We sell construction kits to families through toy shops, and parents ask us for one that teaches saving.
We want a motorised dragon coin bank that a child builds and then feeds with coins.

1. **Show.** A coin laid in the dragon's mouth starts it. The wings beat, the mouth shuts, and the coin ends up in a treasure chest under the dragon. It stops by itself after 3 to 6 seconds.
2. **Coins.** It takes coins from the US dime (17.9 mm, 2.3 g) to the two-euro piece (25.75 mm), and up to 9 g.
3. **Saving goal.** The chest opens by itself at every tenth coin, unless the child sets it to stay shut. It holds at least 15 US quarters (24.3 mm).
4. **Builder.** A child of eight builds it with simple hand tools. No glue and no solder.
5. **Power.** 3 V from two AAA cells (IEC LR03). One set lasts 3,000 coins. A reversed cell does no harm, and the cells are reached only with a tool.
6. **Safety.** A child may hold a wing or the jaw while it runs, without damage. The jaw presses with no more than 10 N at its tip. EN 71, EN 62115 and ASTM F963 apply.
7. **Room.** With everything moving and the chest open, it stays within 430 mm across the wings, 180 mm front to back and 250 mm high. It weighs at most 260 g with cells and without coins.
8. **Volume.** 50,000 kits a year, for indoor use.

We have a toolroom and an assembly hall. Our suppliers cover machining, die casting, plastics and rubber moulding, presswork, wire and spring forming, sheet printing and cutting, electronics assembly and small motors.

**Design reasoning**

**What one coin has to do**

One coin must give one complete show and one count. The smallest coin weighs 0.023 N, too little to work a switch that needs about 0.25 N for good contact. A light gate would sense it, but needs a board that draws current all day. The coin itself conducts, so it can be the switch: it bridges two metal plates in the lower jaw, 2 mm apart. A 17.9 mm dime spans that gap easily.

The coin leaves the plates partway through the show, so a second switch must carry the cycle to its end.

**One motor or several**

Separate motors for wings and jaw would need a controller to keep them in step, and more leads for a child to join. One 130-size motor with gears keeps step by its teeth. It gives 0.6 mN m at 2,900 rpm.

The worm and gears reduce by 20 × 30/12 × 48/12 = 200 to the large axle, which turns the jaw's spiral 1:1. The spiral runs at 14.5 rpm, so one turn takes 4.1 s. The camshaft turns five times as fast: five wing beats a coin, and the wings park in the same place unless a clutch has slipped.

**Wings**

Each wing is 0.4 mm polypropylene film, printed and die cut. About 8,600 mm² of it weighs 3 g and, with its centre some 88 mm out, asks 2.6 mN m at the hinge. A moulded panel 1.6 mm thick would weigh over four times as much.

A fin under each wing holder rides on a snail cam that rises from 4.2 to 9 mm. The wing beats between 40 and 8 degrees above level. Both wings together ask about 3 mN m of the camshaft, taking friction as 0.2. The cams sit on a 2 mm hexagon rod of stainless 304, which keys them without screws.

**Jaw**

A crank drive would reopen the jaw as soon as it had shut. A spiral pulls a tension rod from 25 to 290 degrees of its turn, holds it to 325, then lets go. The jaw stays shut for 0.4 s and drops open by its weight.

The rod moves 2 × 8.8 × sin 13.5° = 4.1 mm, which swings the jaw 27 degrees, less about 2 for play. The tray then slopes about 33 degrees and the coin slides into the throat. Taking the jaw as 20 g at 30 mm, and a 9 g coin at 37 mm, the pivot needs 9 mN m. That is about 3 mN m at the spiral.

With the train's efficiency put at 0.35, the motor gives 0.6 × 200 × 0.35 = 42 mN m there. Wings and jaw together ask about 0.25 of its 0.6 mN m.

**Hands in the works**

Stalled, the motor could put 245 mN m on the spiral. Two clutches with moulded spring pawls, one for the wings and one for the jaw, are sized to slip at about 17 mN m. The slowest part of the spiral's rise is 0.44 mm per radian, so without friction the rod could pull 17/0.444 = 38 N. At the jaw's tip that is 38 × 8.8/51 = 6.6 N. Friction lowers it.

Teeth are loaded most where the worm gear's pinion drives the axle gear. With both clutches slipping that is (17 × 30/24 + 17 × 12/48)/7.5 = 3.4 N. On teeth of module 0.5 and 2.2 mm width, with a form factor of 0.25, that is about 12 MPa, light for acetal, which yields near 65.

**Keeping it running, and stopping it**

Contacts on the jaw could hold the current on. But the rod's long eye lets a hand shut the jaw freely, so a pat on the chin would start the motor. The hold-on switch therefore lies in the gearbox. A phosphor bronze leaf rests in the notch of a ring on the large axle gear. The ring closes the switch after 15 degrees, before the jaw moves, and opens it at 358. At rest no current flows.

**From throat to hatch**

The gearbox hangs from the dragon into the chest as a keel 24 mm wide, and coins fall in front of it and beside it. A flat chest floor would slope backward, away from the hatch, because the chest leans back 8 degrees on two feet. A ramp solves this. It slopes 25 degrees toward the hatch as the bank stands, and leaves room for the cells below.

The feet also lift the hatch's hinge to 11 mm. The hatch's rim stands 9.3 mm out from that hinge, so only with the feet can it fall flat. A round sill stays 0.4 mm from its heel, and a 1.35 mm dime can't slip through.

**Counting to ten**

A pinion on the large axle drives two reductions, 40/12 × 36/12 = 10. Once in ten coins a tab lifts the latch and the hatch falls. A lock with claws over the hatch's rim holds it shut if the child prefers. The claws curve about the lock's own pivot, so the hatch can't push them open.

**Making the pieces**

At 50,000 kits, one cavity at 30 s a shot runs 417 hours a year, or 833 for a piece used twice, so injection moulding suits every shaped plastic piece. Shells are ABS with 1.6 mm walls and 0.7 degrees of draft, mostly split on the middle plane so that the core forms the gearbox. Gears, cams and tension rod are acetal, which runs dry on itself and on ABS. Round pins enter sockets with eight flats 0.08 mm undersize, which crush to a grip without glue.

Coin plates and cell contacts are 0.3 mm steel strip, pressed and nickel plated. Motor with worm, fuse and leads, cells, sleeves, screw and nut are bought.

**Leads and cells**

Leads are wrapped by hand through 1 mm holes in the metal tabs, each under a 5 mm sleeve. Those to the jaw pass over saddles in the neck, clear of the gears, and under an apron, clear of coins.

Each positive contact lies between ribs 0.3 mm prouder than itself, so a reversed cell's flat end touches only plastic there and no current flows. A resettable fuse guards the motor's lead.

**Building order and service**

Switch contacts, motor and gears go into the left body half, whose long bearings hold the axles upright. The right half closes it; jaw and head follow. Latch, counter and lock go onto the right inner wall, then hatch, floor, tray and dragon, then the left wall. Dots on the gears and two 1.5 mm pins through timing holes set the count. Neck plates, outer walls, legs, tail and wings come last. Cells are changed through a cover with one captive M2 screw.

**Check against the brief**

1. Show: 4.1 s at the loaded speed on 3 V, within 3 to 6: met by calculation. Worn cells slow it, and below about 2.2 V at the same load it would pass 6 s, so it must be timed on them too. The jaw takes 3 s of it to rise, so it closes slowly and only opens with a snap.
2. Coins: to be tested. The open tray slopes 8 degrees backward, and a coin stays only if friction exceeds 0.14. The largest coin also has little room to spare under the latch. Should coins slide or jam, the jaw's rest angle or the latch must change. A dime presses on the plates with only 0.023 N, yet must pass up to 0.53 A as the motor starts; this contact must be measured, and a transistor added if it fails.
3. Opens at the tenth coin: met by the gear ratio, as long as each coin gives just one turn. Capacity is estimated at 17 to 29 quarters, depending on how they fall; to be tested.
4. Builder: no glue or solder, met. Wrapping leads by hand is the hardest step for a child, and needs a trial build. The cell springs are crimped on with a punch, so they must come fitted. The two timing pins aren't in the model yet.
5. Power: 3 V, tool-closed cover and reversed-cell guard, met. One coin takes 0.12 A × 4.1 s = 0.14 mAh; 3,000 take 410, under half a usual alkaline AAA. To be tested.
6. Held jaw: 6.6 N at the tip by calculation, against 10; slip at 26 mN m would reach that. The slip torque of both clutches is an estimate, so force and damage are to be tested, as are the three standards.
7. Room: 382 of 430 mm across with the wings at their lowest, 224 of 250 high with them raised, and about 153 of 180 from open hatch to wing edge. Met. Mass is estimated at 220 of 260 g; to be weighed.
8. Volume: met with single-cavity moulds, the busiest running 833 of a year's 8,760 hours.

design.py (build123d, millimetres) builds the pieces and their assembly, and ends with product, the parts list, where each made piece names the folder of its shop programs. Its other words: bodies: what moves as one, the first standing still; joins: how the copies of a body hold; joints: a tree, each at 0 in the pose drawn; stops: copies that meet at the end of a range; couples: gears, screws, belts and cables; followers: pushed along until they touch; cables: drawn only; order: each copy with the way it comes from, and how far; show: about six seconds of the product at work; beside: lies by the product; bends: pressed aside as the other moves; limbs: a latch, tab or flap that bends as part of its piece; yearly: how many are made in a year; spec: the ratings, loads, sizes and flows of such a product; drives: what moves each axis; tools: tool points with their payload. Part 1 of 3:

FILE: design.py
"""Robotic dragon bank: a coin in the mouth starts one motor, which beats the wings, snaps the jaw and counts toward opening the chest."""
import functools
import math

from build123d import *


# The side plan: x toward the tail, y up from the chest's bottom edge, z out to the dragon's left.
# Shells and gears are drawn in it and part along z; panels that part another way have their own origin.

# Mouldings
WALL = 1.6
DRAFT, POST_DRAFT = 0.7, 1.2
SHALLOW = 3  # faces to this depth need no draft
GAP = 0.15  # between pieces that lie side by side
PLAY, GEAR_PLAY = 0.3, 0.2  # of a moulded pivot, and of a gear's axle, in its bore
GRIP = 0.08  # of a peg between the flats of its socket
LEAD = 0.3  # lead-in chamfer
PEG, SMALL_PEG, PEG_LENGTH = 3, 2.4, 2.6
SOCKET_WALL = 1.2
POST = PEG + 2 * SOCKET_WALL
TIMING_HOLE = 1.6  # takes a 1.5 pin while the gears are meshed

# Chest
LEAN = 8  # it stands on its wedge feet and its rear edge
CHEST_FOOT, CHEST_HALF = 32, 37.5  # half lengths at the bottom and at the rim
RIM_LOW, RIM_HIGH, RIM_OUT, RIM_BEVEL = 42, 46.2, 40, 1.2
SHOULDER = (36.8, 52.5)
ARCH_CENTRE, ARCH_R = (0, 26.5), 45
SEAM_Z, BAND_Z, SIDE_LOW_Z = 26, 32, 35.7  # inner wall's face, edge of the corner band, side face at the bottom
RELIEF = 1.6  # of the planks below bands and straps
STRAP_Z, SILL = 11, 4.5
PANEL = [(-22.5, 5), (22.5, 5), (28.5, RIM_LOW + 1), (-28.5, RIM_LOW + 1)]
PANEL_ARCH_CENTRE, PANEL_ARCH_R = (0, 19), 39.3
PLANK_X, GROOVE = 11.7, (0.6, 0.3)
BAND_RIBS, BAND_RIB_LENGTH = (13, 22, 31), 1.8
LID_PLANKS = (45, 135)  # their grooves, about the arch's centre
LID_CATCH, LID_CATCH_SIZE, LID_CATCH_Z = 133, (5.2, 0.9, 2.2), (-3, 2.4, 4.4)  # where; wide, high and its window; root, window's end and tip
FOOT_X = (-27, 4)
WALL_PEGS = [(-20, 12), (23, 22), (-20, 35), (6, 51)]
# The ramp slopes 25 degrees as the chest stands, and lies so low that the largest coin topples under the latch
RAMP, RAMP_T = [(-27.6, 6), (-27.6, 7.2, 1.4), (34.8, 47.7)], 2.1
PILOTS, PILOT_D, PILOT_LENGTH = [(-12, 9), (26, 33)], 2.8, 5.5  # lead the inner walls together
LID_SLOT_X, LID_SLOT_Z = (-27.6, 3), 16.8
WIRE_HOLE, WIRE_HOLE_D = (28.2, 52), 4  # in the left inner wall
BODY_MOUNTS = [(13, 60), (22.5, 52.5)]

# Hatch, latch and lock
FRONT_LEAN = math.degrees(math.atan2(CHEST_HALF - CHEST_FOOT, RIM_HIGH))
HINGE, HATCH_OPEN = (-25.5, 3), 93.2
HATCH_HALF, HATCH_Y = 25.7, (-2.2, 44)
HATCH_FACE, HATCH_RIM = 6.8, 2.5  # outer face from the hinge; rim above it
HATCH_PLANK_X, HINGE_NOTCH, KNUCKLE = 23, (16.6, 19.4), 2.4
LATCH_NOTCH, CATCH_Y = 3.2, 39.4
HEEL_GAP = 0.4  # between the hatch and the floor's round sill, at every angle: a third of a dime
LATCH, LATCH_BAR, LATCH_LIFT = (-29.8, 41.2), (4.8, 2.6), 20
LATCH_ROUND, LATCH_SLEEVE = 4, 3.55  # its right half, and the radius of the sleeve that bears it beside the hook
HOOK_REACH, HOOK_DROP = 9.8, 1.8
LATCH_SPRING, LATCH_SPRING_Z, LATCH_PRELOAD = (4.4, 2, 1), (2.6, 21.7, 23.4), 0.3  # radius, wide, thick; root, its post and its tip
LEVER_Z, LEVER_LENGTH, LEVER_ANGLE, LEVER_HALF, STOP_D = (21.2, 23.9), 8.9, 30.5, 1.4, 1.8
LOCK, LOCK_OPEN = (-28.5, 49.8), 36
LOCK_STEM, LOCK_UNDER, LOCK_CLAW_Z, LOCK_CLAW_R = 4, -1.6, (6, 9), (12.75, 15.3)
LOCK_NOTCH_TOP, CLAW_SEAT = 56.2, 1.6  # of the lid's notch; undercut of the hatch's rim behind a claw
LOCK_GRIP, LOCK_SLIT = 0.1, (1, 7)  # the slit sockets that pinch its pins
DETENT_WAY, DETENT_R, DETENT_DEPTH, DETENT_ARM = 52, 4.6, 0.75, (3, 3.4)  # about 3 N at the claws; the arm's section at its tip

# Battery tray for two AAA cells (IEC LR03), floor and cover
CELL_D, CELL_LENGTH, CELL_PITCH = 10.3, 44.3, 11
TRAY_X, TRAY_Y, TRAY_ROOM, TRAY_WALL = 13, 2.8, (22.2, 49.2, 11), 1.3
TRAY_FLANGE, TRAY_NOTCH = 2, (9, 27.4)  # the notch, half wide and high, leaves room to slip the sleeves on
SCOOP_Y, SCOOP_DEPTH = (7, 20), 7  # a fingertip reaches each cell near its plus end
PLUS_W, KEY, KEY_PAST = 4.6, (1.3, 0.3), 2.4  # a plus contact lies between two ribs, so wide and so proud of its nub: a reversed cell can't touch it
PLATE_T, PLATE_SIZE = 0.3, (9, 10.6)
SPRING_D, SPRING_WIRE, SPRING_COILS, SPRING_FREE = 5.5, 0.5, 3, 7
NUB, COLLAR = (2, 0.5), (SPRING_D - 2 * SPRING_WIRE - PLATE_T + GRIP / 2, 0.7)  # across and high: under a cell's pip, and inside a spring
COLLAR_PLAY = 0.4  # in the end coil, before the collar is spread
SPRING_FITTED = TRAY_ROOM[1] - CELL_LENGTH - 2 * PLATE_T - NUB[1]
FLOOR_X, FLOOR_TABS, FLOOR_TAB = -1.6, (-18.8, -5.2), 4
CLASP_X, CLASP_W, CLASP_LENGTH, CLASP_BARB, CLASP_SLOT = -12, 2.2, 11, 0.85, 1  # the floor's snap hooks
SCREW_X, SCREW_LENGTH, SCREW_WAIST, COVER_HOLE = -5.5, 5, (1.5, 3), 1.7
WIRE_D = 0.9
TAB_W, TAB_HOLE, TAB_END, SLEEVE = 2.2, 1, 1.4, (5, 0.5)  # wire tab, its hole and the land beyond; length and wall of its sleeve

# Gear train: worm 20:1, then 12:30, 30:24 to the wing cams, and 12:48, 40:40 to the spiral
MODULE, BACKLASH, SHIFT = 0.5, 0.1, 0.3
MOTOR_AT, MOTOR_ANGLE = (23, 71.5), 135
MOTOR_SIZE, MOTOR_SHAFT, MOTOR_PLAY = (20.4, 15.4, 25.1), 2, 0.15  # 130-size can
MOTOR_BOSSES = ((6, 1.6), (10, 2))  # across and long, at the front and on the end cap
MOTOR_TABS = (-20, 4)  # along the can, and to each side
FUSE_AT, FUSE_SIZE = -15, (7, 2.2)
WIRE_WAY = [(20, 51.9), (14, 52.6), (7, 55.6), (1, 56), (-5, 56), (-11.5, 58.6), (-15.7, 64),
            (-17.9, 73), (-19.7, 79), (-21, 87), (-21.4, 95), (-21, 102), (-23, 107.4), (-28.5, 109.2)]
BODY_WIRE_HOLE, WIRE_GUIDES = (26.6, 52.6), [(19.6, 54), (0, 57.5)]
WIRE_SADDLES, SADDLE_Z = [(-17.4, 78.4), (-18.8, 96.1)], 1.2  # keep the leads off the spiral's teeth
MOTOR_RPM, MOTOR_TORQUE, MOTOR_STALL = 2900, 0.0006, 0.0035  # loaded; N m
EFFICIENCY = 0.35  # of the worm and three spur stages
WORM_D, WORM_SPAN, WORM_MESH = 5, (3, 13), 8
WORM_WHEEL, PINION, AXLE_GEAR, CAM_GEAR, LARGE_GEAR, SPIRAL_GEAR = 20, 12, 30, 24, 48, 40
COUNTER_GEAR, COUNTER_WHEEL = 40, 36
AXLE, AXLE_END, AXLE_SEAT, AXLE_LEAD = 3, 12, 9.3, 0.6
LEFT_SEAT = 6.3  # long bearings hold the axles upright while the right half goes on
SPIRAL_BEARING = (3.8, 10.3, 14)  # its left one bears the rod's pull: across, seat and end
FAST_LANE, SLOW_LANE, SPIRAL_LANE, ROD_LANE = (-5.6, -3.4), (-8.4, -6.2), (3.3, 5.5), (8.2, 10.1)
COUNTER_LANE, WHEEL_LANE = (-16.3, -14.1), (-20.6, -18.4)
CAMSHAFT, SPIRAL = (14, 91.5), (-10, 88)
ROD_AF, ROD_HALF = 2, 17.5  # hexagon steel rod
CAM_R, CAM_Z, CAM_HUB, CAM_JOURNAL = (4.2, 9), (10.2, 15), 4.4, 2.4
CLUTCH_R, CLUTCH_WALL, CLUTCH_NOTCHES, CLUTCH_RAMP = 5, 1.5, 8, 40  # both clutches are sized to slip at about 17 mN m
PAWL_T, PAWL_SWEEP, PAWL_BITE, PAWL_HIGH = 0.9, 114, 0.45, 3
WING_CLUTCH_Z, JAW_CLUTCH_Z = -2, SPIRAL_LANE[0] - PAWL_HIGH  # undersides of their pawls
WHEEL_SEAT, SPOKE = 3.6, 2.4
SPIRAL_BASE, FOLLOWER_D = 3.6, 3.2
SPIRAL_TURNS = (25, 290, 325)  # from rest: where it starts to pull, has shut the jaw, and lets go
TRIP_R, TRIP_AT = 9.3, 206  # radius of the counter's tab, and where it stands: it lifts the hook in the middle of the next step
COUNTER_HOLE, WHEEL_HOLE, CAM_HOLE = (6, 0), (5.3, 180), (6.8, 75)  # timing holes: radius and angle

# Body
KEEL_Z, LEG_SEAT = 12, 19.6
JAW, RING_R, JOURNAL = (-28.5, 102), 5.3, 7
TRUNK = [(-19, 80, 88, 96, 8), (-16, 76.5, 88, 99.8, 14.5), (-11, 74.5, 87, 101.7, 16.8),
         (-4, 73.2, 84, 102, 18.8), (6, 71.8, 82, 101.5, 19.4), (19, 68.8, 80, 101.2, 19.4),
         (30, 65.5, 80, 102.6, 19.4), (38, 63.5, 80, 99.5, 19), (44, 64, 78, 93, 17),
         (48, 65, 76, 85, 13), (51.5, 66, 72, 78, 8)]  # x, bottom, widest, top, half width
TRUNK_FULL = (1, 1)
KEEL_FLOOR, KEEL_HEEL = 48.5, 30
EAR = [(-19, 100), (-13.4, 100), (-13.4, 121, 2), (-28.5, 121, 4), (-31.5, 104), (-28.5, 102)]  # a frame round the crank; it carries the head
HEAD_PEGS, EAR_POST = [(-15.6, 111.2), (-15.6, 118.4), (-23.2, 117)], (-20, 116.5)
BODY_POSTS = [(1.5, 96.8), (36.4, 93.2), (41.5, 74), (2, 52.4)]
FORELEG_PEGS, HIND_LEG_PEGS, THROAT_PEGS = [(-8.2, 91), (-8.2, 81)], [(27.5, 93), (34, 82)], [(-13.8, 72.2), (-17.6, 74.6)]
WINDOW_X, WINDOW_Y, WINDOW_Z = (3.6, 24.4), 96.4, 8
TAIL_AT, TAIL_ANGLE, TAIL_TAB = (46.6, 78), 14, (9, 3, 5)

# Wings
WING_HINGE, WING_PITCH, WING_UP, WING_BEAT = (14, 104.5, 4.5), 3, 40, 32
HINGE_BAR, HINGE_HALF, HINGE_POST, HINGE_COLLAR = 2.6, 7.5, 2.4, 5.6
WING_SEAT, FILM = -1.2, 0.4
HOLDER_HOLES, HOLDER_HOLE, HOLDER_W, HOLDER_T = (23.3, 33.8, 44.3), 7.4, 9.8, 4.3
ROOT_PEG_Y, ROOT_PEG = 14, 4
LEDGE, PRONG = (0.5, 3.3), (2.2, 0.95)  # wide and deep; wide and thick
WING_PEGS, FILM_PLAY = [(ROOT_PEG_Y, ROOT_PEG), (HOLDER_HOLES[0], HOLDER_HOLE)], 0.2
FIN_Y, FIN_TIP, FIN_R = 5.4, -9.1, 2.5
WING_EDGE = [[(-14, 12), (-11, 6), (-4, 4.5), (5, 8), (15, 18)], [(15, 18), (23, 27), (35, 32), (48, 35)],
             [(48, 35), (49, 36), (48.5, 38)], [(48.5, 38), (42.5, 58), (46.5, 80)],
             [(46.5, 80), (46.8, 81.5), (45.5, 83)], [(45.5, 83), (31.5, 101), (26.5, 121)], [(26.5, 121), (26.1, 122.6), (25, 124)],
             [(25, 124), (18.5, 135), (16.5, 149)], [(16.5, 149), (16.1, 150.6), (15, 152)],
             [(15, 152), (6.5, 166), (2.5, 186)], [(2.5, 186), (0, 188.3), (-3, 186.5)],
             [(-3, 186.5), (-14, 172), (-23, 153), (-29, 131), (-30.5, 112)], [(-30.5, 112), (-27, 98), (-24.5, 88)],
             [(-24.5, 88), (-28, 81), (-28, 76), (-24.5, 74), (-18.5, 73)], [(-18.5, 73), (-15.5, 60), (-15.5, 42), (-16, 25), (-14, 12)]]

# Head
HEAD = [(-79.6, 112, 122, 125, 1.5), (-78.6, 111, 122, 129.3, 5.6), (-75.8, 110, 122, 133.4, 9.8),
        (-71.5, 108, 121, 136.1, 13), (-65, 104, 120, 137.2, 15.3), (-55, 98, 117, 135, 16.6),
        (-45, 85, 112, 132, 17.6), (-35, 62, 106, 131, 18.7), (-25, 50, 102, 131, 19), (-16, 48, 100, 128.5, 19), (-8, 48, 100, 124, 18.6)]
HEAD_FULL = (0.9, 0.84)
LIP = [(-84, 125), (-71, 123.4, 30), (-61, 120.6, 30), (-52, 115.8, 30), (-35, 111.3)]
HEAD_BACK, HEAD_BACK_WALL, NAPE_Y = -10.5, 2.6, 102.6
HOOK = [(-28.5, 91), (-21.5, 83, 2), (-12.5, 88, 8), (HEAD_BACK, 98)]
BROW = [(-45, 130), (-38, 133.2), (-28, 134.4), (-19, 132), (-10, 127.5), (-5, 120), (-12, 113), (-30, 119), (-41.5, 125)]
BROW_CROWN = ((-34, 128.5), (-14, 122.5), 17.4)
EYEBROW = [(-43, 127.5, 129, 130.2, 6), (-39, 128.5, 130.6, 133.5, 13.8), (-31, 129.6, 131.8, 134.9, 16.8),
           (-24, 126, 129.6, 134.3, 18.2), (-19, 121, 125.4, 131.4, 18.8), (-14.5, 118, 121, 126, 15)]
EYE, EYE_D, EYE_FLOOR, EYE_SOCKET = (-31.5, 124.3), 13.6, 14, 15.4
PUPIL_D, PUPIL_OFF, GLINT_D, GLINT_OFF = 9.6, (1, 0.4), 2.6, (3.6, 1.2)
NOSTRIL = [(-74.8, 125.4), (-71.5, 128.4), (-67.8, 130.2), (-63.4, 128.8), (-69, 127.4)]
NOSTRIL_FLOOR, NOSTRIL_BACK = [(-81, 8), (-58, 15)], [(-78, 124.4), (-62.4, 126.6), (-62.4, 133), (-78, 133)]
HORN_AT, HORN_PEG = (119, 10.2), 4
HORN = [(0, 0, 7), (3, 0.45, 6.4), (6, 1.4, 5.3), (8.8, 2.7, 3.8)]  # along it, drift up and out, radius
HORN_TIP = 7
HEAD_POSTS = [(-60, 130.6), (-44.4, 126.2), (-18.3, 125.6)]
HEAD_SPIKES = [[(-64.5, 137.5), (-60.5, 141.4), (-55, 143.6), (-54, 139), (-52.8, 134.9)],
               [(-49.5, 133.5), (-47, 136), (-43.8, 137.4), (-43.3, 134.8), (-42.4, 132.4)]]
BACK_SPIKES = [[(-6, 102.3), (-2.5, 107.5), (2.6, 110.4), (2.8, 106), (3.4, 102)],
               [(24.6, 102.4), (28.5, 106.5), (34, 108), (33.4, 105.4), (34, 102.7)],
               [(37.4, 101.3), (42, 101), (47.5, 98.4), (45.6, 96), (45.4, 92.2)]]
SPINE_WEB, SPINE_SEAT = 1.6, 3.5  # its web, and the collars that it hangs on
BACK_RIDGE = [(-3, 102.6), (-2.8, 98), (2.9, 98), (3, 101.9), (20, 101.4), (24, 101.9), (33.7, 102.5), (33.8, 95),
              (40.2, 93.6), (41, 99.6), (41.5, 100.2), (33, 104.6), (26, 104.2), (20, 103.4), (1, 104)]

# Jaw
JAW_SHUT = 27  # 25 are left when the play of journal and rod is taken up
JAW_ROWS = [(-79.2, 98.6, 101.4, 105, 2.6), (-78.3, 95.4, 101.2, 107, 7.4), (-76, 91.6, 101, 108.5, 11.8), (-72, 90.2, 101, 110, 14.2),
            (-66, 91, 101, 110, 15.2), (-56, 91.6, 101, 110, 16), (-47, 90.8, 101, 110, 16.6), (-36, 89.8, 101, 110, 16.8)]
JAW_FULL = (1, 0.9)
JAW_TOP = 100.6
CHIN, CHIN_Z = [(-75.5, 91.8), (-75, 89.9), (-69, 89.6), (-68.4, 91.8)], 7.5
APRON = [(-55.3, 100.4), (-53.9, 100.4), (-42.8, 94), (-43.5, 92.8), (-54.3, 99), (-55.3, 99)]  # the coin slides over the tabs and leads
WIRE_GROOVE = ((-42, 92), (-36.6, 95.8))  # in the gullet's side
GULLET, GULLET_SLOPE, GULLET_LENGTH = (-46.8, 90.75), 16, 13  # carries the coin over the throat's rim, and rests on it
CHEEK_R, CHEEK_Z = 12.3, (15.6, 20.6, 23.4)  # inner rim, outer rim, crown
CRANK_R, CRANK_PIN, CRANK_BOSS, SPIGOT, JOURNAL_BORE = 8.8, 3.4, 4.8, 4.5, 2.6
CRANK_PAST = 2.6  # the pin reaches this far past the rod, whose eye stays on it at any tilt
INSERT_X, INSERT_HALF, INSERT_PEGS, INSERT_DROP = (-75.2, -55.6), 10.4, (-69, -59), 2.2
COIN_PLATE = [(-73.6, 1), (-57.5, 1), (-57.5, 13.2), (-70.5, 12.6), (-73.6, 9)]
CLIPS = [(COIN_PLATE[0][0], 3.2, -1), (COIN_PLATE[1][0], 2.6, 1), (COIN_PLATE[1][0], 6.8, 1)]  # x, y and way out; the last takes the wire
CLIP_LENGTH = 2.4
TAB_LENGTH, TAB_SLOPE = 7.6, 50
CLIP_ANGLES, CLIP_LEGS = (90, 90, TAB_SLOPE), (CLIP_LENGTH, CLIP_LENGTH, TAB_LENGTH)

# Hold-on switch: at rest its leaf lies in the notch of a ring on the large axle gear
LEAF_T, LEAF_W, LEAF_ROOT, LEAF_BEND, CONTACT_TAB = 0.2, 3, 2, 0.75, 5.7
LEAF_LENGTH, CONTACT_LENGTH, SWITCH_GAP = 15, 13, 1.2  # the ring presses the contact 0.5 further, with 0.26 N
CONTACT_BASE, CONTACT_ROW, CONTACT_HOLES, CONTACT_PEG = (7, 5.2), 3.1, (1.8, 5.2), 1.6
SWITCH_R = (6.2, 7.3, 9.3)  # the ring's bore, the notch's floor and the land
LEAF_AT, LEAF_WAY = -8, 122  # its tip about the axle, and the way it points
NOTCH_STEP, NOTCH_CLEAR = 3, 0.6  # where the leaf has dropped, about the axle; room for the motor to run down

QUARTER, NICKEL, CENT = (24.26, 1.75), (21.21, 1.95), (19.05, 1.52)
ON_HATCH, ON_RAMP, ON_FLOOR = [(-10, 22.3), (12.6, 14.6)], (14, 13), (-48, -37)

# Throat, legs and tail
THROAT = [(60, -26, 17), (79, -36.9, 20.9), (91, -43.8, 20.9)]  # height, front on the middle plane, half width
THROAT_EDGE = [(-50, 89.4), (-30, 88.2), (-27, 88.8), (-17, 80), (-11, 73), (-11, 55), (-50, 55)]
THROAT_BADGE = [(-35, 83), (-31.5, 87.9), (-27.3, 88.3), (-17.7, 79.8), (-26, 77.2), (-31, 81.2), (-31.6, 79.6)]
UPPER_ARM = [(-10.5, 97), (-5.6, 94), (-4.6, 84), (-5.6, 74.5), (-10.5, 71.2), (-15.4, 74.5), (-16.6, 84), (-15.6, 93.5)]
FOREARM = [(-39, 61, 67, 74.5, 33.5), (-32, 62.6, 67.6, 75.2, 35), (-26, 64.6, 69.5, 75.4, 34.4),
           (-21, 68, 72.5, 77.4, 31.8), (-15, 69.9, 74, 78.6, 30), (-10.5, 71.2, 74.5, 78, 27.6), (-8.5, 73, 74.5, 76.5, 23)]
PAW = ((-32, 63.8), 20, 21.4, 2)  # corner, slant and z of the claws; height of their tongue
FORE_CLAWS = [(1, 5.5, 7.4), (5, 7.4, 7.6), (9, 6, 5.8), (12.4, 5, 4.6)]  # across the foot, length, height
THIGH = [(13, 92), (18, 98.5), (27, 101), (37, 97.5), (43.5, 88), (43, 77), (39, 68), (31, 65.5), (23, 70), (17, 80)]
THIGH_CROWN = ((31, 76), (27.5, 88), 31.2)  # ridge from one point to another, and its z
ARM_CROWN = ((-10.5, 77), (-10.5, 91), 28.2)
HIND_FOOT = [(10, 72.6, 76, 79.6, 38.6), (16, 71, 75.2, 79.4, 38.4), (22, 67.6, 72.6, 77.6, 36.6),
             (28, 64.6, 69.6, 75, 34.6), (32.5, 64.4, 68.6, 73, 32), (35.2, 66, 68.6, 71.2, 26)]
TOES = ((13.5, 73.2), 0, 26, 0.6)
HIND_CLAWS = [(1.2, 8.5, 6), (5, 7.6, 6), (8.8, 4.6, 5.2), (11.6, 2.6, 4.4)]
TONGUE = (6.4, 3, 2.8)  # of a claw into its foot
TAIL = [(0, 13), (-10, 9), (-13, -1), (-9, -13), (-2, -23), (8, -31), (15, -33), (12, -24), (12, -12), (13, -1), (10, 9)]
TAIL_CROWN = ((0, 2), (7, -24), 10)


def polar(origin, r, angle):
    return origin[0] + r * math.cos(math.radians(angle)), origin[1] + r * math.sin(math.radians(angle))


def bearing(a, b):
    return math.degrees(math.atan2(b[1] - a[1], b[0] - a[0]))


def between(a, ra, b, rb, side):
    """The point at ra from a and rb from b, left (1) or right (-1) of the line from a to b."""
    d = math.dist(a, b)
    return polar(a, ra, bearing(a, b) + side * math.degrees(math.acos((ra * ra + d * d - rb * rb) / (2 * ra * d))))


def centres(*teeth):
    return MODULE * sum(teeth) / 2


def offset_point(origin, angle, along, across):
    return polar(polar(origin, along, angle), across, angle + 90)


def motor_point(along, across):
    return offset_point(MOTOR_AT, MOTOR_ANGLE, along, across)


WORM_AXLE = motor_point(WORM_MESH, WORM_D / 2 + centres(WORM_WHEEL))
MIDDLE_AXLE = between(WORM_AXLE, centres(PINION, AXLE_GEAR), CAMSHAFT, centres(AXLE_GEAR, CAM_GEAR), 1)
LARGE_AXLE = between(MIDDLE_AXLE, centres(PINION, LARGE_GEAR), SPIRAL, centres(SPIRAL_GEAR, SPIRAL_GEAR), 1)
WHEEL_POST = (-15.4, 50.6)
COUNTER_POST = between(LARGE_AXLE, centres(PINION, COUNTER_GEAR), WHEEL_POST, centres(PINION, COUNTER_WHEEL), 1)
LEAF_FOOT = offset_point(polar(LARGE_AXLE, SWITCH_R[1] + 0.05, LEAF_AT), LEAF_WAY, -LEAF_LENGTH, -LEAF_T)
CRANK_MID = bearing(JAW, SPIRAL) + math.degrees(math.acos(CRANK_R / math.dist(JAW, SPIRAL)))
CRANK = polar(JAW, CRANK_R, CRANK_MID + JAW_SHUT / 2)
ROD_ANGLE = CRANK_MID - 90
ROD_STROKE = 2 * CRANK_R * math.sin(math.radians(JAW_SHUT / 2))
ROD_REACH = math.dist(polar(JAW, CRANK_R, CRANK_MID), SPIRAL) + ROD_STROKE / 2
PLATE_Z = SEAM_Z - WALL  # inside of the inner walls
HATCH_BACK = HATCH_FACE - RELIEF - WALL
ROOM_Z = KEEL_Z - WALL  # inside of the keel
MOTOR_PLACE = Plane((*MOTOR_AT, 0), x_dir=(0, 0, -1), z_dir=(*polar((0, 0), 1, MOTOR_ANGLE), 0)).location
ADD, CUT, KEEP = Mode.ADD, Mode.SUBTRACT, Mode.INTERSECT


# Sketches


def outline(points, inset=0):
    """A polygon of (x, y) or (x, y, corner radius), moved inward by inset."""
    corners = [Vector(*p[:2]) for p in points]
    if sum(a.cross(b).Z for a, b in zip(corners, corners[1:] + corners[:1])) < 0:
        return outline(points[::-1], inset)
    runs = []
    for k, corner in enumerate(corners):
        u, v = (corner - corners[k - 1]).normalized(), (corners[(k + 1) % len(corners)] - corner).normalized()
        turn = math.atan2(u.cross(v).Z, u.dot(v))
        corner += Vector(0, 0, 1).cross(u + v) * (inset / (1 + u.dot(v)))
        r = max(points[k][2] - math.copysign(1, turn) * inset, 0.5 if inset else 0) if len(points[k]) > 2 else 0
        reach = r * math.tan(abs(turn) / 2)
        runs.append([corner - u * reach, corner + (v - u).normalized() * (r / math.cos(turn / 2) - r), corner + v * reach] if r else [corner])
    edges = []
    for run, after in zip(runs, runs[1:] + runs[:1]):
        edges += [Edge.make_three_point_arc(*run)] if len(run) > 1 else []
        edges += [Edge.make_line(run[-1], after[0])] if (run[-1] - after[0]).length > 1e-6 else []
    return Face(Wire(edges))


def oblong(x0, x1, y0, y1, r=0):
    return outline([(x, y, r) if r else (x, y) for x, y in ((x0, y0), (x1, y0), (x1, y1), (x0, y1))])


def disc(at, r):
    return Face(Wire.make_circle(r, Plane((*at, 0))))


def regular(sides, af, at=(0, 0)):
    return outline([polar(at, af / 2 / math.cos(math.pi / sides), 360 * k / sides) for k in range(sides)])


def bar(a, b, width):
    """A slot with round ends from a to b."""
    way, r = bearing(a, b), width / 2
    return outline([(*offset_point(p, way, s * r, t * r), r) for p, s, t in ((a, -1, -1), (b, 1, -1), (b, 1, 1), (a, -1, 1))])


def toothed(teeth, shift=0, backlash=BACKLASH):
    """An involute spur gear of 20 degrees, with a tooth on +x."""
    pitch, pressure = centres(teeth), math.radians(20)
    base, tip, root = pitch * math.cos(pressure), pitch + MODULE * (1 + shift), pitch - MODULE * (1.25 - shift)
    involute = lambda r: math.tan(a := math.acos(min(base / r, 1))) - a
    half = lambda r: math.degrees((MODULE * (math.pi / 2 + 2 * shift * math.tan(pressure)) - backlash / 2) / (2 * pitch) + involute(pitch) - involute(r))
    edges, step = [], 360 / teeth
    for k in range(teeth):
        rise, fall = ([polar((0, 0), r, k * step + s * half(r)) for r in (root, (root + tip) / 2, tip)] for s in (-1, 1))
        edges += [Edge.make_three_point_arc(*rise), Edge.make_line(rise[2], fall[2]), Edge.make_three_point_arc(*fall[::-1]),
                  Edge.make_line(fall[0], polar((0, 0), root, (k + 1) * step - half(root)))]
    return Face(Wire(edges))


def snail(low, high, start, top, drop):
    """A cam that rises smoothly from the angle start to top, dwells, and falls straight back at drop."""
    spot = lambda r, a: polar((0, 0), r, a)
    ease = lambda t: t - math.sin(2 * math.pi * t) / (4 * math.pi)
    foot = drop - math.copysign(360, drop - start)
    return Face(Wire([Edge.make_three_point_arc(spot(low, foot), spot(low, (foot + start) / 2), spot(low, start)),
                      Edge.make_spline([spot(low + (high - low) * ease(k / 16), start + (top - start) * k / 16) for k in range(17)]),
                      Edge.make_three_point_arc(spot(high, top), spot(high, (top + drop) / 2), spot(high, drop)),
                      Edge.make_line(spot(high, drop), spot(low, drop))]))


# Features, each added to or cut from the part that is being built


def drafted(sketch, z0, z1, draft=None):
    """The sketch extruded from z0 to z1, narrowing toward z1."""
    depth, solids = abs(z1 - z0), []
    draft = DRAFT * (depth > SHALLOW) if draft is None else draft
    for face in sketch.faces():
        face = face if face.normal_at().Z > 0 else -face
        solid = Solid.extrude(face, (0, 0, depth))
        if draft:
            solid = solid.draft([f for f in solid.faces() if abs(f.normal_at().Z) < 0.5], Plane.XY, draft)
        solids.append((solid if z1 > z0 else solid.mirror(Plane.XY)).translate((0, 0, z0)))
    return solids


def pad(sketch, z0, z1, mode=ADD, draft=None, on=Plane.XY):
    add([on.location * solid for solid in drafted(sketch, z0, z1, draft)], mode=mode)


def pocket(sketch, z0, z1, draft=None, on=Plane.XY):
    pad(sketch, z0, z1, CUT, draft, on)


def revolved(profile, at=(0, 0)):
    """A solid of revolution about z through (radius, z) points, closed to the axis."""
    points = [(0, profile[0][1]), *profile, (0, profile[-1][1])]
    return Solid.revolve(Face(Wire.make_polygon([(r, 0, z) for r, z in points])), 360, Axis.Z).translate((*at, 0))


def taper(z0, z1, draft=DRAFT):
    return abs(z1 - z0) * math.tan(math.radians(draft)) * (abs(z1 - z0) > SHALLOW)


def post(at, d, tip, root, draft=DRAFT):
    """A round post that is d across at its tip and thickens toward its root."""
    return revolved([(d / 2, tip), (d / 2 + taper(tip, root, draft), root)], at)


def peg(at, d, root, tip):
    """A pin with a lead-in at its tip."""
    return revolved([(d / 2, root), (d / 2, tip - math.copysign(LEAD, tip - root)), (d / 2 - LEAD, tip)], at)


def bore(at, d, mouth, floor):
    """A hole with a lead-in; past the length of a peg it narrows with the core's draft."""
    way = math.copysign(1, floor - mouth)
    deep = [(d / 2, mouth + way * SHALLOW)] * (abs(floor - mouth) > SHALLOW + 0.5)
    return revolved([(d / 2 + LEAD, mouth - way * 0.1), (d / 2, mouth + way * (LEAD - 0.1)), *deep, (d / 2 - taper(mouth, floor) * len(deep), floor)],
                    at)


def socket(at, d, mouth, floor):
    """A hole for a round peg of d, with a lead-in and eight flats that the peg crushes."""
    way, deep = math.copysign(1, floor - mouth), abs(floor - mouth) > SHALLOW + 0.5
    flats = drafted(regular(8, d - GRIP, at), mouth - way * 0.1, mouth + way * SHALLOW if deep else floor, 0)[0]
    core = [post(at, d - 0.2 - 2 * taper(mouth, floor), floor, mouth + way)] * deep
    return flats.fuse(revolved([(d / 2 + LEAD, mouth - way * 0.1), (d / 2 - 0.1, mouth + way * LEAD)], at), *core)


def journal(d, root, tip, lead):
    """The profile, from root to tip, of a pin or its core that is d across at its root, with draft and a lead-in."""
    r = d / 2 - taper(root, tip)
    return [(d / 2, root), (r, tip - math.copysign(lead, tip - root)), (r - lead, tip)]


def sockets(places, d, mouth, root, floor=None, hole=socket):
    """Tubes that stand on a wall at root, for pins that come in at mouth."""
    add([post(at, d + 2 * SOCKET_WALL, mouth, root + math.copysign(0.3, root - mouth)) for at in places])
    add([hole(at, d, mouth, root if floor is None else floor) for at in places], mode=CUT)


def post_ends(places):
    """Where the posts of a half shell end: the first two stop short, to take the spines between them."""
    return [(at, SPINE_WEB / 2 if k < 2 else 0) for k, at in enumerate(places)]


def half_posts(places):
    return [post(at, POST, end, 21, POST_DRAFT) for at, end in post_ends(places)]


def half_pins(places):
    add([peg(at, PEG, 0.2 - end, 0.1 - end - SHALLOW) for at, end in post_ends(places)])
    add([post(at, SPINE_SEAT, 0.1 - end, end + 0.2) for at, end in post_ends(places) if end])


def half_sockets(places):
    add([socket(at, PEG, -end, -end - SHALLOW) for at, end in post_ends(places)], mode=CUT)
    add([post(at, PEG - 0.9, -7.5, -end - 1) for at, end in post_ends(places)], mode=CUT)


def blade(profile, y, thick, root, top):
    """A rib with an (x, z) profile, thick at the height root and thinner toward top."""
    return drafted(oblong(-99, 99, y - thick / 2, y + thick / 2), root, top,
                   1.5)[0] & Solid.extrude(Plane.XZ.offset(-y - thick) * profile, (0, -2 * thick, 0))


def smooth(rows, count=20):
    """Rows at even steps, on curves that pass through the given ones without overshooting."""
    steps = [math.hypot(b[0] - a[0], b[-1] - a[-1], b[-2] - a[-2]) for a, b in zip(rows, rows[1:])]
    rates = [[(v - u) / h for u, v in zip(a, b)] for a, b, h in zip(rows, rows[1:], steps)]
    slopes = [rates[0], *([2 * p * q / (p + q) if p * q > 0 else 0 for p, q in zip(a, b)] for a, b in zip(rates, rates[1:])), rates[-1]]
    for i in range(count):
        s, k = i * sum(steps) / (count - 1), 0
        while k < len(steps) - 1 and s > steps[k]:
            s, k = s - steps[k], k + 1
        t, h = s / steps[k], steps[k]
        yield [(1 + 2 * t) * (1 - t) ** 2 * a + t * (1 - t) ** 2 * h * p + t * t * (3 - 2 * t) * b + t * t * (t - 1) * h * q
               for a, b, p, q in zip(rows[k], rows[k + 1], slopes[k], slopes[k + 1])]


def swell(rows, full, base=0, wall=0, ends=(1, 1)):
    """A half body lofted along x through rows (x, bottom, widest, top, z of the crest), from just under z = base.
    full: how square its lower and upper shoulders are (0.55 round, 1 square). With wall: the room inside, shortened at the ends that are closed."""
    (x0, *_), (x1, *_), floor, sections = rows[0], rows[-1], base - 0.5 - wall / 4, []
    for x, low, mid, high, z in smooth(rows):
        t, w = (x - x0) / (x1 - x0), z - min(wall, 0.5 * (z - base))
        x += wall * (ends[0] * (1 - t) ** 6 - ends[1] * t ** 6) + 0.1 * wall * (ends[0] - 1 + t * (2 - sum(ends)))
        edges = []
        for rim, k in zip((low + min(wall, 0.5 * (mid - low)), high - min(wall, 0.5 * (high - mid))), full):
            lean = math.copysign(min(0.04 * k * (w - floor), 0.3 * abs(mid - rim)), mid - rim)
            edges.append(Edge.make_bezier((x, rim, floor), (x, rim + lean, floor + k * (w - floor)),
                                          (x, mid + k * (rim + lean - mid), w), (x, mid, w)))
        sections.append(Wire([*edges, Edge.make_line(edges[0] @ 0, edges[1] @ 0)]))
    return Solid.make_loft(sections)


def pillow(points, crown, base, full, wall=0):
    """A dome lofted from a curved outline just under z = base up to its crown: a ridge from one point to another, and its z.
    With wall: the room inside."""
    rim, a, b, top = [Vector(*p) for p in points], Vector(*crown[0]), Vector(*crown[1]), crown[2]
    inward = [Vector(0, 0, 1).cross(q - p).normalized() for p, q in zip(rim[-1:] + rim, rim[1:] + rim[:1])]
    way = math.copysign(wall, sum(p.cross(q).Z for p, q in zip(rim, rim[1:] + rim[:1])))
    rim = [p + n * way for p, n in zip(rim, inward)]
    aims = [a + (b - a) * (0.5 + 0.5 * math.tanh(2 * (p - a).dot(b - a) / max((b - a).length ** 2, 1) - 1)) for p in rim]
    floor, sections = base - 0.5 - wall / 4, []
    for k in range(10):
        t = math.radians(9.2 * k)
        radius = (math.cos(t) ** full + math.sin(t) ** full) ** (-1 / full)
        size, z = radius * math.cos(t) * (1 - 0.06 * math.sin(t)), floor + (top - wall - floor) * radius * math.sin(t)
        sections.append(Wire(Edge.make_spline([q + (p - q) * size + (0, 0, z) for p, q in zip(rim, aims)],
                                              periodic=True, parameters=list(range(len(rim) + 1)))))
    return Solid.make_loft(sections)


def spike(points, thick):
    """One face of a spine: two curved edges from its foot to its point, rising to a ridge."""
    middle = sum((Vector(*p) for p in points), Vector()) / len(points)
    ring = lambda size, z: [middle + (Vector(*p) - middle) * size + (0, 0, z) for p in points]
    wire = lambda p: Wire([Edge.make_three_point_arc(*p[:3]), Edge.make_three_point_arc(*p[2:]), Edge.make_line(p[4], p[0])])
    return Solid.make_loft([wire(ring(1, 0)), wire(ring(0.93, SPINE_WEB * 0.6)), wire(ring(0.45, thick / 2))], ruled=True)


def rim_at(z):
    split(bisect_by=Plane.XY.offset(z))


def other_hand(piece, about=Plane.XY):
    with BuildPart() as twin:
        add(mirror(piece, about, mode=Mode.PRIVATE))
    return twin.part


# Chest


def chest_side(inset=0, bottom=0):
    """The chest seen from the side, moved inward by inset, but for its bottom edge."""
    flank = [(CHEST_FOOT + (bottom - inset) * math.tan(math.radians(FRONT_LEAN)), bottom - inset),
             (CHEST_HALF, RIM_HIGH), (2 * SHOULDER[0] - CHEST_HALF, 2 * SHOULDER[1] - RIM_HIGH), (SHOULDER[0] - 3, 80)]
    return outline(flank + [(-x, y) for x, y in flank[::-1]], inset) & disc(ARCH_CENTRE, ARCH_R - inset)


def rim_band(x0=-RIM_OUT):
    corners = [(RIM_OUT, RIM_LOW), (RIM_OUT, RIM_HIGH - RIM_BEVEL), (RIM_OUT - RIM_BEVEL, RIM_HIGH)]
    return outline(corners + ([(-x, y) for x, y in corners[::-1]] if x0 < 0 else [(x0, RIM_HIGH), (x0, RIM_LOW)]))


def side_z(y):
    return SIDE_LOW_Z + (CHEST_HALF - SIDE_LOW_Z) * min(y, RIM_LOW + 2) / RIM_LOW


def side_face(depth):
    """All that lies outside the chest's leaning side, or outside a face at that depth below it."""
    points = [(y, side_z(y) - depth) for y in (-20, RIM_LOW + 2, 80)] + [(80, 50), (-20, 50)]
    return drafted(outline(points), -60, 60, 0)[0].moved(Plane.YZ.location)


def ground(x):
    return (x - CHEST_FOOT) * math.tan(math.radians(LEAN))


def lid_grooves():
    floor = ARCH_R - RELIEF - 2 * GROOVE[1]
    return Sketch([outline([offset_point(ARCH_CENTRE, angle, r, s * 0.45) for r, s in ((floor, -1), (ARCH_R, -1), (ARCH_R, 1), (floor, 1))])
                   for angle in LID_PLANKS])


@functools.cache
def make_left_outer_wall():
    foot = [(FOOT_X[0], 4), (FOOT_X[0], ground(FOOT_X[0])), (FOOT_X[1], ground(FOOT_X[1])), (FOOT_X[1], 4)]
    panel = lambda inset: outline(PANEL, inset) + (disc(PANEL_ARCH_CENTRE, PANEL_ARCH_R - inset) & oblong(-40, 40, RIM_HIGH - 1 + inset, 70))
    recess = (chest_side(-1) - chest_side(RELIEF)) & (oblong(-50, 50, SILL, RIM_LOW) + oblong(-50, 50, SHOULDER[1] + 0.6, 80))
    ribs = [oblong(-50, 50, y - 0.5, y + 0.5) & chest_side(0.5) for y in BAND_RIBS]
    room = drafted(chest_side(RELIEF + WALL - 0.2, WALL) + outline(foot, WALL), SEAM_Z - 1, CHEST_HALF)[0] - side_face(WALL)
    with BuildPart() as wall:
        pad(chest_side(), BAND_Z, RIM_OUT)
        add(side_face(0), mode=CUT)
        add(drafted(outline(foot), BAND_Z, RIM_OUT)[0] - side_face(RELIEF))
        add([s & side_face(RELIEF) for s in drafted(panel(0), RIM_OUT, BAND_Z, 4)], mode=CUT)
        planks = [oblong(x - GROOVE[0] / 2, x + GROOVE[0] / 2, 0, 70) & panel(0.6) for x in (-PLANK_X, PLANK_X)]
        add([s & side_face(RELIEF + GROOVE[1]) for plank in planks for s in drafted(plank, BAND_Z, RIM_OUT, 0)], mode=CUT)
        pad(rim_band(), BAND_Z, RIM_OUT)
        pocket(outline([(RIM_HIGH - RIM_BEVEL - 1, RIM_OUT + 1), (RIM_HIGH + 0.5, RIM_OUT - RIM_BEVEL - 0.5), (RIM_HIGH + 0.5, RIM_OUT + 1)]),
               -50, 50, 0, Plane.YZ)
        pad(chest_side() + outline(foot) + rim_band() - recess, BAND_Z, SEAM_Z)
        pad(Sketch(ribs), BAND_Z, BAND_Z - BAND_RIB_LENGTH)
        pocket(lid_grooves(), SEAM_Z, BAND_Z)
        add(room.cut(*[s & side_face(RELIEF + WALL) for s in drafted(panel(-WALL) + oblong(-40, 40, -20, SILL), RIM_OUT, BAND_Z)]), mode=CUT)
        for at in WALL_PEGS:
            sockets([at], PEG, SEAM_Z, side_z(at[1]) - RELIEF - WALL + 0.1)
    return wall.part


def make_right_outer_wall():
    return other_hand(make_left_outer_wall())


def motor_box(grow):
    length, half = MOTOR_SIZE[2] + MOTOR_PLAY + grow, MOTOR_SIZE[1] / 2 + MOTOR_PLAY + grow
    return [motor_point(a, b) for a, b in ((GAP + grow, half), (-length, half), (-length, -half), (GAP + grow, -half))]


def keel():
    """The part of the body that holds the gears and the motor, and reaches down into the chest."""
    box = motor_box(WALL)
    return [(-29.5, 97.2), (-24.5, 93.5, 6), (-22.8, 84, 12), (-16.2, 54, 14), (-2, KEEL_FLOOR, 8), (KEEL_HEEL, KEEL_FLOOR),
            box[1], box[2], (40, 70), (30, 90), (-13.4, 97), (-13.4, 102), (-27, 102)]


def lid_catch(half, z0, z1, mode=ADD, sunk=0.4):
    """The raised catch across the lid's seam, or its window."""
    corners = ((-sunk, -half), (LID_CATCH_SIZE[1] + (mode == CUT), -half), (LID_CATCH_SIZE[1] + (mode == CUT), half), (-sunk, half))
    pad(outline([offset_point(ARCH_CENTRE, LID_CATCH, ARCH_R + r, s) for r, s in corners]), z0, z1, mode)


def on_lever(along, across, lift=0):
    return offset_point(LATCH, LEVER_ANGLE - lift, along, across)


def on_detent(r, across=0):
    return offset_point(LOCK, DETENT_WAY, r, across)


@functools.cache
def inner_wall():
    """What both inner walls share: half of the lid, the back and the coin ramp."""
    front = lambda y: -CHEST_FOOT - y * math.tan(math.radians(FRONT_LEAN)) + RELIEF + WALL + 0.25
    opening = outline([(-50, -5), (HINGE[0] + 5, -5), (HINGE[0] + 5, 0), (front(0), 0, HINGE[1]),
                       (front(RIM_HIGH + GAP), RIM_HIGH + GAP), (-50, RIM_HIGH + GAP)])
    bands = chest_side() & (oblong(-50, 50, RIM_LOW + 1, SHOULDER[1] + 0.6) + oblong(20, 50, -1, SILL))
    inside = chest_side(RELIEF + WALL, -5) + oblong(-50, 0, -5, RIM_HIGH + GAP + 0.02)
    tray_half = TRAY_ROOM[0] / 2 + TRAY_WALL + GAP
    rise = math.tan(math.radians(bearing(*RAMP[1:])))
    under_ramp = lambda x, gap=0: (x, RAMP[1][1] + (x - RAMP[1][0]) * rise - RAMP_T - gap)
    ramp_toe, ramp_heel = under_ramp(RAMP[1][0] + (RAMP[0][1] + RAMP_T - RAMP[1][1]) / rise), under_ramp(CHEST_FOOT)
    with BuildPart() as wall:
        pad(chest_side(RELIEF) + bands + rim_band(CHEST_FOOT) - opening, 0, SEAM_Z)
        pad((chest_side(0.05) - opening) & (oblong(-50, 50, SHOULDER[1], 80) + oblong(20, 50, 1, RIM_LOW + 1)), 0, STRAP_Z)
        pocket(inside - oblong(TRAY_X + tray_half + 1.5, 40, -9, TRAY_Y - WALL - 0.1) - oblong(-51, -33.4, RIM_HIGH + GAP, RIM_HIGH + 1.6),
               0, PLATE_Z)
        pad(outline(RAMP + [(RAMP[2][0], ramp_heel[1]), ramp_heel, ramp_toe]), PLATE_Z + 0.2, 0)
        # The lid opens for the coins, the body and the lock
        pocket(oblong(*LID_SLOT_X, 56, 80), 0, LID_SLOT_Z)
        box = motor_box(WALL + 0.4)
        pocket(outline([(0, 56), (0, 80), (50, 80), box[2], box[1], (KEEL_HEEL, KEEL_FLOOR - 0.5), (20, KEEL_FLOOR - 0.5), (20, 56)]), 0, KEEL_Z + GAP)
        pocket(oblong(-45, -35.2, RIM_LOW, LOCK_NOTCH_TOP) + oblong(-45, -31, LOCK[1] + LOCK_UNDER - 0.02, LOCK_NOTCH_TOP), 0, LATCH_NOTCH - 0.2)
        pocket(lid_grooves(), SEAM_Z, STRAP_Z)
        # Posts for the body, the hatch and the lock, and pegs for the outer wall
        sockets(BODY_MOUNTS, PEG, KEEL_Z + 0.05, PLATE_Z)
        pad(oblong(RAMP[0][0] + 0.5, HINGE[0], HINGE[1] + 1.8, RAMP[0][1] + 1), PLATE_Z + 0.2, HINGE_NOTCH[0] + GAP)
        sockets([HINGE], SMALL_PEG + PLAY, HINGE_NOTCH[0] + GAP, PLATE_Z, hole=bore)
        sockets([LOCK], SMALL_PEG - LOCK_GRIP, LOCK_STEM / 2 + GAP, PLATE_Z, LOCK_STEM / 2 + 12, bore)
        pocket(bar(*(polar(LOCK, 2.9, a) for a in (DETENT_WAY, DETENT_WAY + 180)), LOCK_SLIT[0] + 0.2), LOCK_STEM / 2, LOCK_STEM / 2 + LOCK_SLIT[1])
        add([peg(at, PEG, SEAM_Z - 0.2, SEAM_Z + PEG_LENGTH) for at in WALL_PEGS])
        add(bore(LATCH, SMALL_PEG + GEAR_PLAY, PLATE_Z, SEAM_Z + 0.5), mode=CUT)
        # Rib that backs the nut, rails of the tray, and slots for the floor
        pad(oblong(SCREW_X - 0.75, SCREW_X + 0.75, TRAY_Y + WALL + 2 + GAP, under_ramp(SCREW_X)[1] + 1.2), PLATE_Z + 0.2, 1.3, draft=0.55)
        notch = oblong(TRAY_X - tray_half, TRAY_X + tray_half, -1, TRAY_Y + TRAY_ROOM[2] + TRAY_WALL + GAP)
        below_ramp = outline([(0, 0), (CHEST_FOOT, 0), under_ramp(CHEST_FOOT, GAP), under_ramp(0, GAP)])
        notch += oblong(TRAY_X - TRAY_NOTCH[0], TRAY_X + TRAY_NOTCH[0], 10, TRAY_NOTCH[1]) & below_ramp
        rails = oblong(TRAY_X - tray_half - TRAY_FLANGE, TRAY_X + tray_half + TRAY_FLANGE, TRAY_Y - 0.05, TRAY_Y + WALL + 0.1)
        spans = [(x - FLOOR_TAB / 2, x + FLOOR_TAB / 2) for x in FLOOR_TABS] + [(CLASP_X - CLASP_W / 2 - CLASP_BARB, CLASP_X + CLASP_W / 2)]
        tabs = [oblong(x0 - 0.1, x1 + 0.1, TRAY_Y - 0.05, TRAY_Y + WALL + 0.1) for x0, x1 in spans]
        pocket(notch + rails + tabs, PLATE_Z - 0.05, SEAM_Z + 0.5)
    return wall.part

def make_left_inner_wall():
    (thick, wide), flat = DETENT_ARM, 0.12
    tip, shoulder = DETENT_R - DETENT_DEPTH + flat + 0.03, DETENT_R + 0.3
    arm = [(tip, flat), (shoulder, shoulder - tip + flat), (shoulder, wide / 2), (shoulder + thick, wide / 2)]
    (radius, _, leaf), (_, rest, _) = LATCH_SPRING, LATCH_SPRING_Z
    with BuildPart() as wall:
        add(inner_wall())
        lid_catch(LID_CATCH_SIZE[0] / 2, 0, LID_CATCH_Z[2])
        lid_catch(LID_CATCH_SIZE[2] / 2, 0, LID_CATCH_Z[1], CUT, 0.2)
        # Spring arm of the lock's detent, post of the latch's spring, pilots and wire hole
        pad(outline([on_detent(r, s) for r, s in arm + [(r, -s) for r, s in arm[::-1]]], -taper(0, PLATE_Z + 0.2)), PLATE_Z + 0.2, 0)
        add(revolved(journal(SMALL_PEG, PLATE_Z + 0.2, rest, 0.7), (LATCH[0] + radius, LATCH[1] - (leaf + SMALL_PEG) / 2 + LATCH_PRELOAD)))
        for at in PILOTS:
            add([post(at, PILOT_D + 1.2, 0, PLATE_Z + 0.3), revolved(journal(PILOT_D, 0.2, -PILOT_LENGTH, 0.6), at)])
        pocket(disc(WIRE_HOLE, WIRE_HOLE_D / 2), PLATE_Z - 0.5, SEAM_Z + 0.5)
    return wall.part


def make_right_inner_wall():
    root, tip = -PLATE_Z - 0.2, 0.2 - LATCH_NOTCH
    web = outline([(LATCH[0] - LATCH_SLEEVE + 0.15, LATCH[1]), (-33.5, RIM_HIGH + 1.5), (-31.4, RIM_HIGH + 1.5), (-31.4, LATCH[1])])
    mouth = outline([LATCH, *(polar(LATCH, 9, a) for a in (-75, 10, 92))])
    with BuildPart() as wall:
        add(other_hand(inner_wall()))
        lid_catch(LID_CATCH_SIZE[0] / 2, 0, LID_CATCH_Z[0])
        # The sleeve hangs from the lid and takes the hatch's pull next to the hook; it is open behind, for the lever
        pad(disc(LATCH, LATCH_SLEEVE + 0.1) - disc(LATCH, 2), -PLATE_Z, -SEAM_Z)
        pad(disc(LATCH, LATCH_SLEEVE) + web - mouth - disc(LATCH, (LATCH_ROUND + PLAY) / 2 - taper(root, tip)), root, tip)
        # Posts of the counter, the latch's two stops, the pilots' sockets, and timing holes
        for at, seat, end in ((COUNTER_POST, WHEEL_LANE[0] - 0.6, -KEEL_Z - 0.5), (WHEEL_POST, -PLATE_Z + 0.5, COUNTER_LANE[0] - 0.4)):
            add([post(at, AXLE + 1.4, seat, -PLATE_Z - 0.3), post(at, SMALL_PEG, end, seat - 0.3)])
        add([post(on_lever(4.4, s * (LEVER_HALF + STOP_D / 2 + 0.03), lift), STOP_D, -LEVER_Z[0], -PLATE_Z - 0.1)
             for s, lift in ((1, 0), (-1, LATCH_LIFT))])
        sockets(PILOTS, PILOT_D + GEAR_PLAY, 0, -PLATE_Z, -PILOT_LENGTH - 6, bore)
        for at, (r, angle), turn in ((COUNTER_POST, COUNTER_HOLE, COUNTER_TURN), (WHEEL_POST, WHEEL_HOLE, WHEEL_TURN)):
            pocket(disc(polar(at, r, angle + turn), TIMING_HOLE / 2), 0.5 - PLATE_Z, -SEAM_Z - 0.5)
    return wall.part


def make_hatch():
    """About its hinge: x across, y up, z out of the chest."""
    planks, back, (low, high), front = HATCH_FACE - RELIEF, HATCH_BACK, HATCH_Y, HATCH_FACE + HATCH_RIM
    rim = high - (RIM_HIGH - RIM_LOW)
    with BuildPart() as hatch:
        pad(oblong(-HATCH_HALF, HATCH_HALF, low, high), back, planks)
        pad(oblong(-HATCH_HALF, HATCH_HALF, low, low + SILL) + oblong(-STRAP_Z, STRAP_Z, low, high), planks, HATCH_FACE)
        pad(oblong(-HATCH_HALF, HATCH_HALF, rim, high), planks, front)
        pocket(outline([(high - RIM_BEVEL - 1, front + 1), (high + 1, front - RIM_BEVEL - 1), (high + 1, front + 1)]), -30, 30, 0, Plane.YZ)
        pocket(oblong(WALL - STRAP_Z, STRAP_Z - WALL, low + SILL, CATCH_Y - 3), back, planks)
        pocket(outline([(rim + 0.1, back - 0.1), (rim + 2, planks + 1), (high - 1.5, planks + 1), (high - 1.3, back - 0.1)]), -30, 30, 0, Plane.YZ)
        pad(oblong(-LATCH_NOTCH - 1.4, LATCH_NOTCH + 1.4, CATCH_Y - 2, rim + 0.5, 0.8), HATCH_FACE, front - 0.5)
        pocket(oblong(-LATCH_NOTCH, LATCH_NOTCH, CATCH_Y, high + 1), front + 0.5, back - 0.5)
        for side in (-1, 1):
            inner, outer = (side * x for x in HINGE_NOTCH)
            pocket(oblong(side * HATCH_PLANK_X - GROOVE[0] / 2, side * HATCH_PLANK_X + GROOVE[0] / 2, low + SILL + 0.3, rim - 0.3),
                   planks + 0.5, planks - GROOVE[1])
            pocket(outline([(rim - 0.2, front - CLAW_SEAT), (high - RIM_BEVEL, front + 0.1), (rim - 0.2, front + 0.1)]),
                   side * (LOCK_CLAW_Z[0] - 0.4), side * (LOCK_CLAW_Z[1] + 0.4), 0, Plane.YZ)
            arm = Plane.YZ.offset(inner)
            knuckle = drafted(outline([(low + 0.2, back + 0.1), (low + 0.3, -1.9, 1.8), (1.9, -1.9, 1.8), (2.6, back + 0.1)]),
                              0, -side * 3, 0)[0].moved(arm.location)
            add(knuckle & drafted(oblong(inner - side * KNUCKLE, outer, -9, 9), back + 0.2, -KNUCKLE)[0])
            pocket(oblong(inner - side * taper(0, HATCH_FACE + 0.5), outer, low - 1, 3.2), HATCH_FACE + 0.5, 0)
            add(arm.location * peg((0, 0), SMALL_PEG, -side * 0.3, side * (PEG_LENGTH - 0.1)))
    return hatch.part


def make_latch_rod():
    """About its pivot: x into the chest, y along the rod, z up. The hatch pulls level with the pivot, so it can't lift the hook."""
    (wide, thick), reach, hook_half = LATCH_BAR, PLATE_Z - GAP, LATCH_NOTCH - 0.6
    (radius, leaf_w, leaf_t), (root, _, tip) = LATCH_SPRING, LATCH_SPRING_Z
    hook = [(0, 0), (0, 1.8), (-2.2, 3), (-HOOK_REACH, 2.9), (-HOOK_REACH - 3.1, 2.2, 1.2), (-HOOK_REACH - 3.3, 0), (-HOOK_REACH - 1.1, -HOOK_DROP),
            (-HOOK_REACH, -HOOK_DROP), (-HOOK_REACH, 0.6), (-wide / 2 - 0.8, 0.9), (-wide / 2, 0)]
    lever = [offset_point((0, 0), LEVER_ANGLE, r, s * LEVER_HALF)
             for r, s in ((0, -1), (5.6, -1), (LEVER_LENGTH - 0.7, -0.6), (LEVER_LENGTH, 0), (5.2, 1), (0, 1))]
    section = [(-wide / 2, 0), (0.4 - wide / 2, -thick / 2), (wide / 2 - 0.4, -thick / 2), (wide / 2, 0)]
    with BuildPart() as latch:
        pad(outline(section + [(x, -y) for x, y in section[2:0:-1]]), -hook_half, reach, draft=0, on=Plane.XZ)
        add(Plane.XZ.location * post((0, 0), LATCH_ROUND - 2 * taper(hook_half, reach), -reach, -hook_half))
        add(Plane.XZ.location * revolved([(LATCH_ROUND / 2, -hook_half), (LATCH_ROUND / 2, hook_half)]))
        add([Plane.XZ.location * peg((0, 0), SMALL_PEG, s * (reach - 0.2), s * (SEAM_Z + 0.6)) for s in (-1, 1)])
        pad(outline(hook), -hook_half, hook_half, draft=0, on=Plane.XZ)
        # The counter's lever, and a leaf that holds the hook down against a knock
        pad(outline(lever), -LEVER_Z[0], -LEVER_Z[1], on=Plane.XZ)
        pad(oblong(0, radius + leaf_w / 2, -root, 0) + oblong(radius - leaf_w / 2, radius + leaf_w / 2, -tip, 0), -leaf_t / 2, leaf_t / 2)
    return latch.part


def make_lock():
    """About its pivot: x into the chest, y across, z up. The claws curve about the pivot, so the hatch can't cam them open."""
    (inner, outer), top = LOCK_CLAW_R, 0.8
    stem = [(1.6, 0), (1.5, LOCK_UNDER, 1.3), (-inner - 1, LOCK_UNDER), (-inner - 1, top), (-8, top), (-3, 1.5), (1.5, 1.5)]
    fin = [(-outer, 0), (1 - outer, 2, 2), (-8.8, 3.4, 0.6), (-7, 0)]
    claw = [(-inner, LOCK_UNDER), *(polar((0, 0), r, a) for r, a in ((inner, 200), (inner, 214), (outer - 0.7, 212), (outer, 199))), (-outer, LOCK_UNDER)]
    notches = [outline([offset_point((0, 0), DETENT_WAY + turn, DETENT_R - DETENT_DEPTH + abs(s), s) for s in (0, -2, 2)]) for turn in (0, LOCK_OPEN)]
    detent = (disc((0, 0), DETENT_R) & outline([(1.6, 0), polar((0, 0), 6, DETENT_WAY - 22), (4, 6), (-0.9, 6), (-3.4, 0)])) - notches
    with BuildPart() as lock:
        pad(outline(stem), -LOCK_STEM / 2, LOCK_STEM / 2, draft=0, on=Plane.XZ)
        pad(oblong(-outer, -inner, -LOCK_CLAW_Z[1], LOCK_CLAW_Z[1]), LOCK_UNDER, top)
        add(blade(detent.face(), 0, LOCK_STEM, 0, 5))
        for side in (-1, 1):
            add(blade(outline(claw), side * sum(LOCK_CLAW_Z) / 2, LOCK_CLAW_Z[1] - LOCK_CLAW_Z[0], LOCK_UNDER, -9))
            add(blade(outline(fin), side * 1.35, 1.3, 0, 5))
            add(Plane.XZ.location * peg((0, 0), SMALL_PEG, 0, side * (LOCK_STEM / 2 + PEG_LENGTH)))
    return lock.part


def make_chest_floor():
    """x along the chest, y across, z up from its underside."""
    half, nut, catch = PLATE_Z - 0.1, (SCREW_X, 0), SEAM_Z + 0.05
    back, front, root = CLASP_X - CLASP_W / 2, CLASP_X + CLASP_W / 2, catch - CLASP_LENGTH
    sill_half = HINGE_NOTCH[0] - KNUCKLE - 0.8
    sill = disc((HINGE[0], HINGE[1] - TRAY_Y), HATCH_BACK - HEEL_GAP) & oblong(-40, HINGE[0] + 0.2, -2.8, RAMP[0][1] - TRAY_Y - GAP)
    tab = lambda x: outline([(x + a * (FLOOR_TAB / 2 - lead), b * (SEAM_Z - 0.7 + lead))
                             for a, b, leads in ((1, 1, 1), (-1, 1, -1), (-1, -1, 1), (1, -1, -1)) for lead in (0, 0.6)[::leads]])
    with BuildPart() as floor:
        pad(oblong(HINGE[0] + 4, FLOOR_X, -half, half) + oblong(HINGE[0], FLOOR_X, -sill_half, sill_half) + [tab(x) for x in FLOOR_TABS], 0, WALL)
        pad(sill, -sill_half, sill_half, draft=0, on=Plane.XZ)  # round about the hinge, so that no coin slips past the hatch's heel
        for side in (-1, 1):  # a hook through each inner wall holds the chest shut
            pocket(oblong(back - CLASP_SLOT, front + CLASP_SLOT, side * root, side * SEAM_Z), -0.5, WALL + 0.5)
            hook = [(back, root - 1), (back, catch + 2.4), (front - 0.6, catch + 2.4), (front + CLASP_BARB, catch + 0.4),
                    (front + CLASP_BARB, catch), (front, catch), (front, root - 1)]
            pad(outline([(x, side * y) for x, y in hook]), 0, WALL)
        pad(disc(nut, 3.5), WALL, WALL + 2)
        pocket(regular(6, 4 - GRIP, nut), WALL + 2, WALL)  # ISO 4032 M2 nut
        pocket(disc(nut, 1.15), -0.5, WALL + 0.5)
    return floor.part
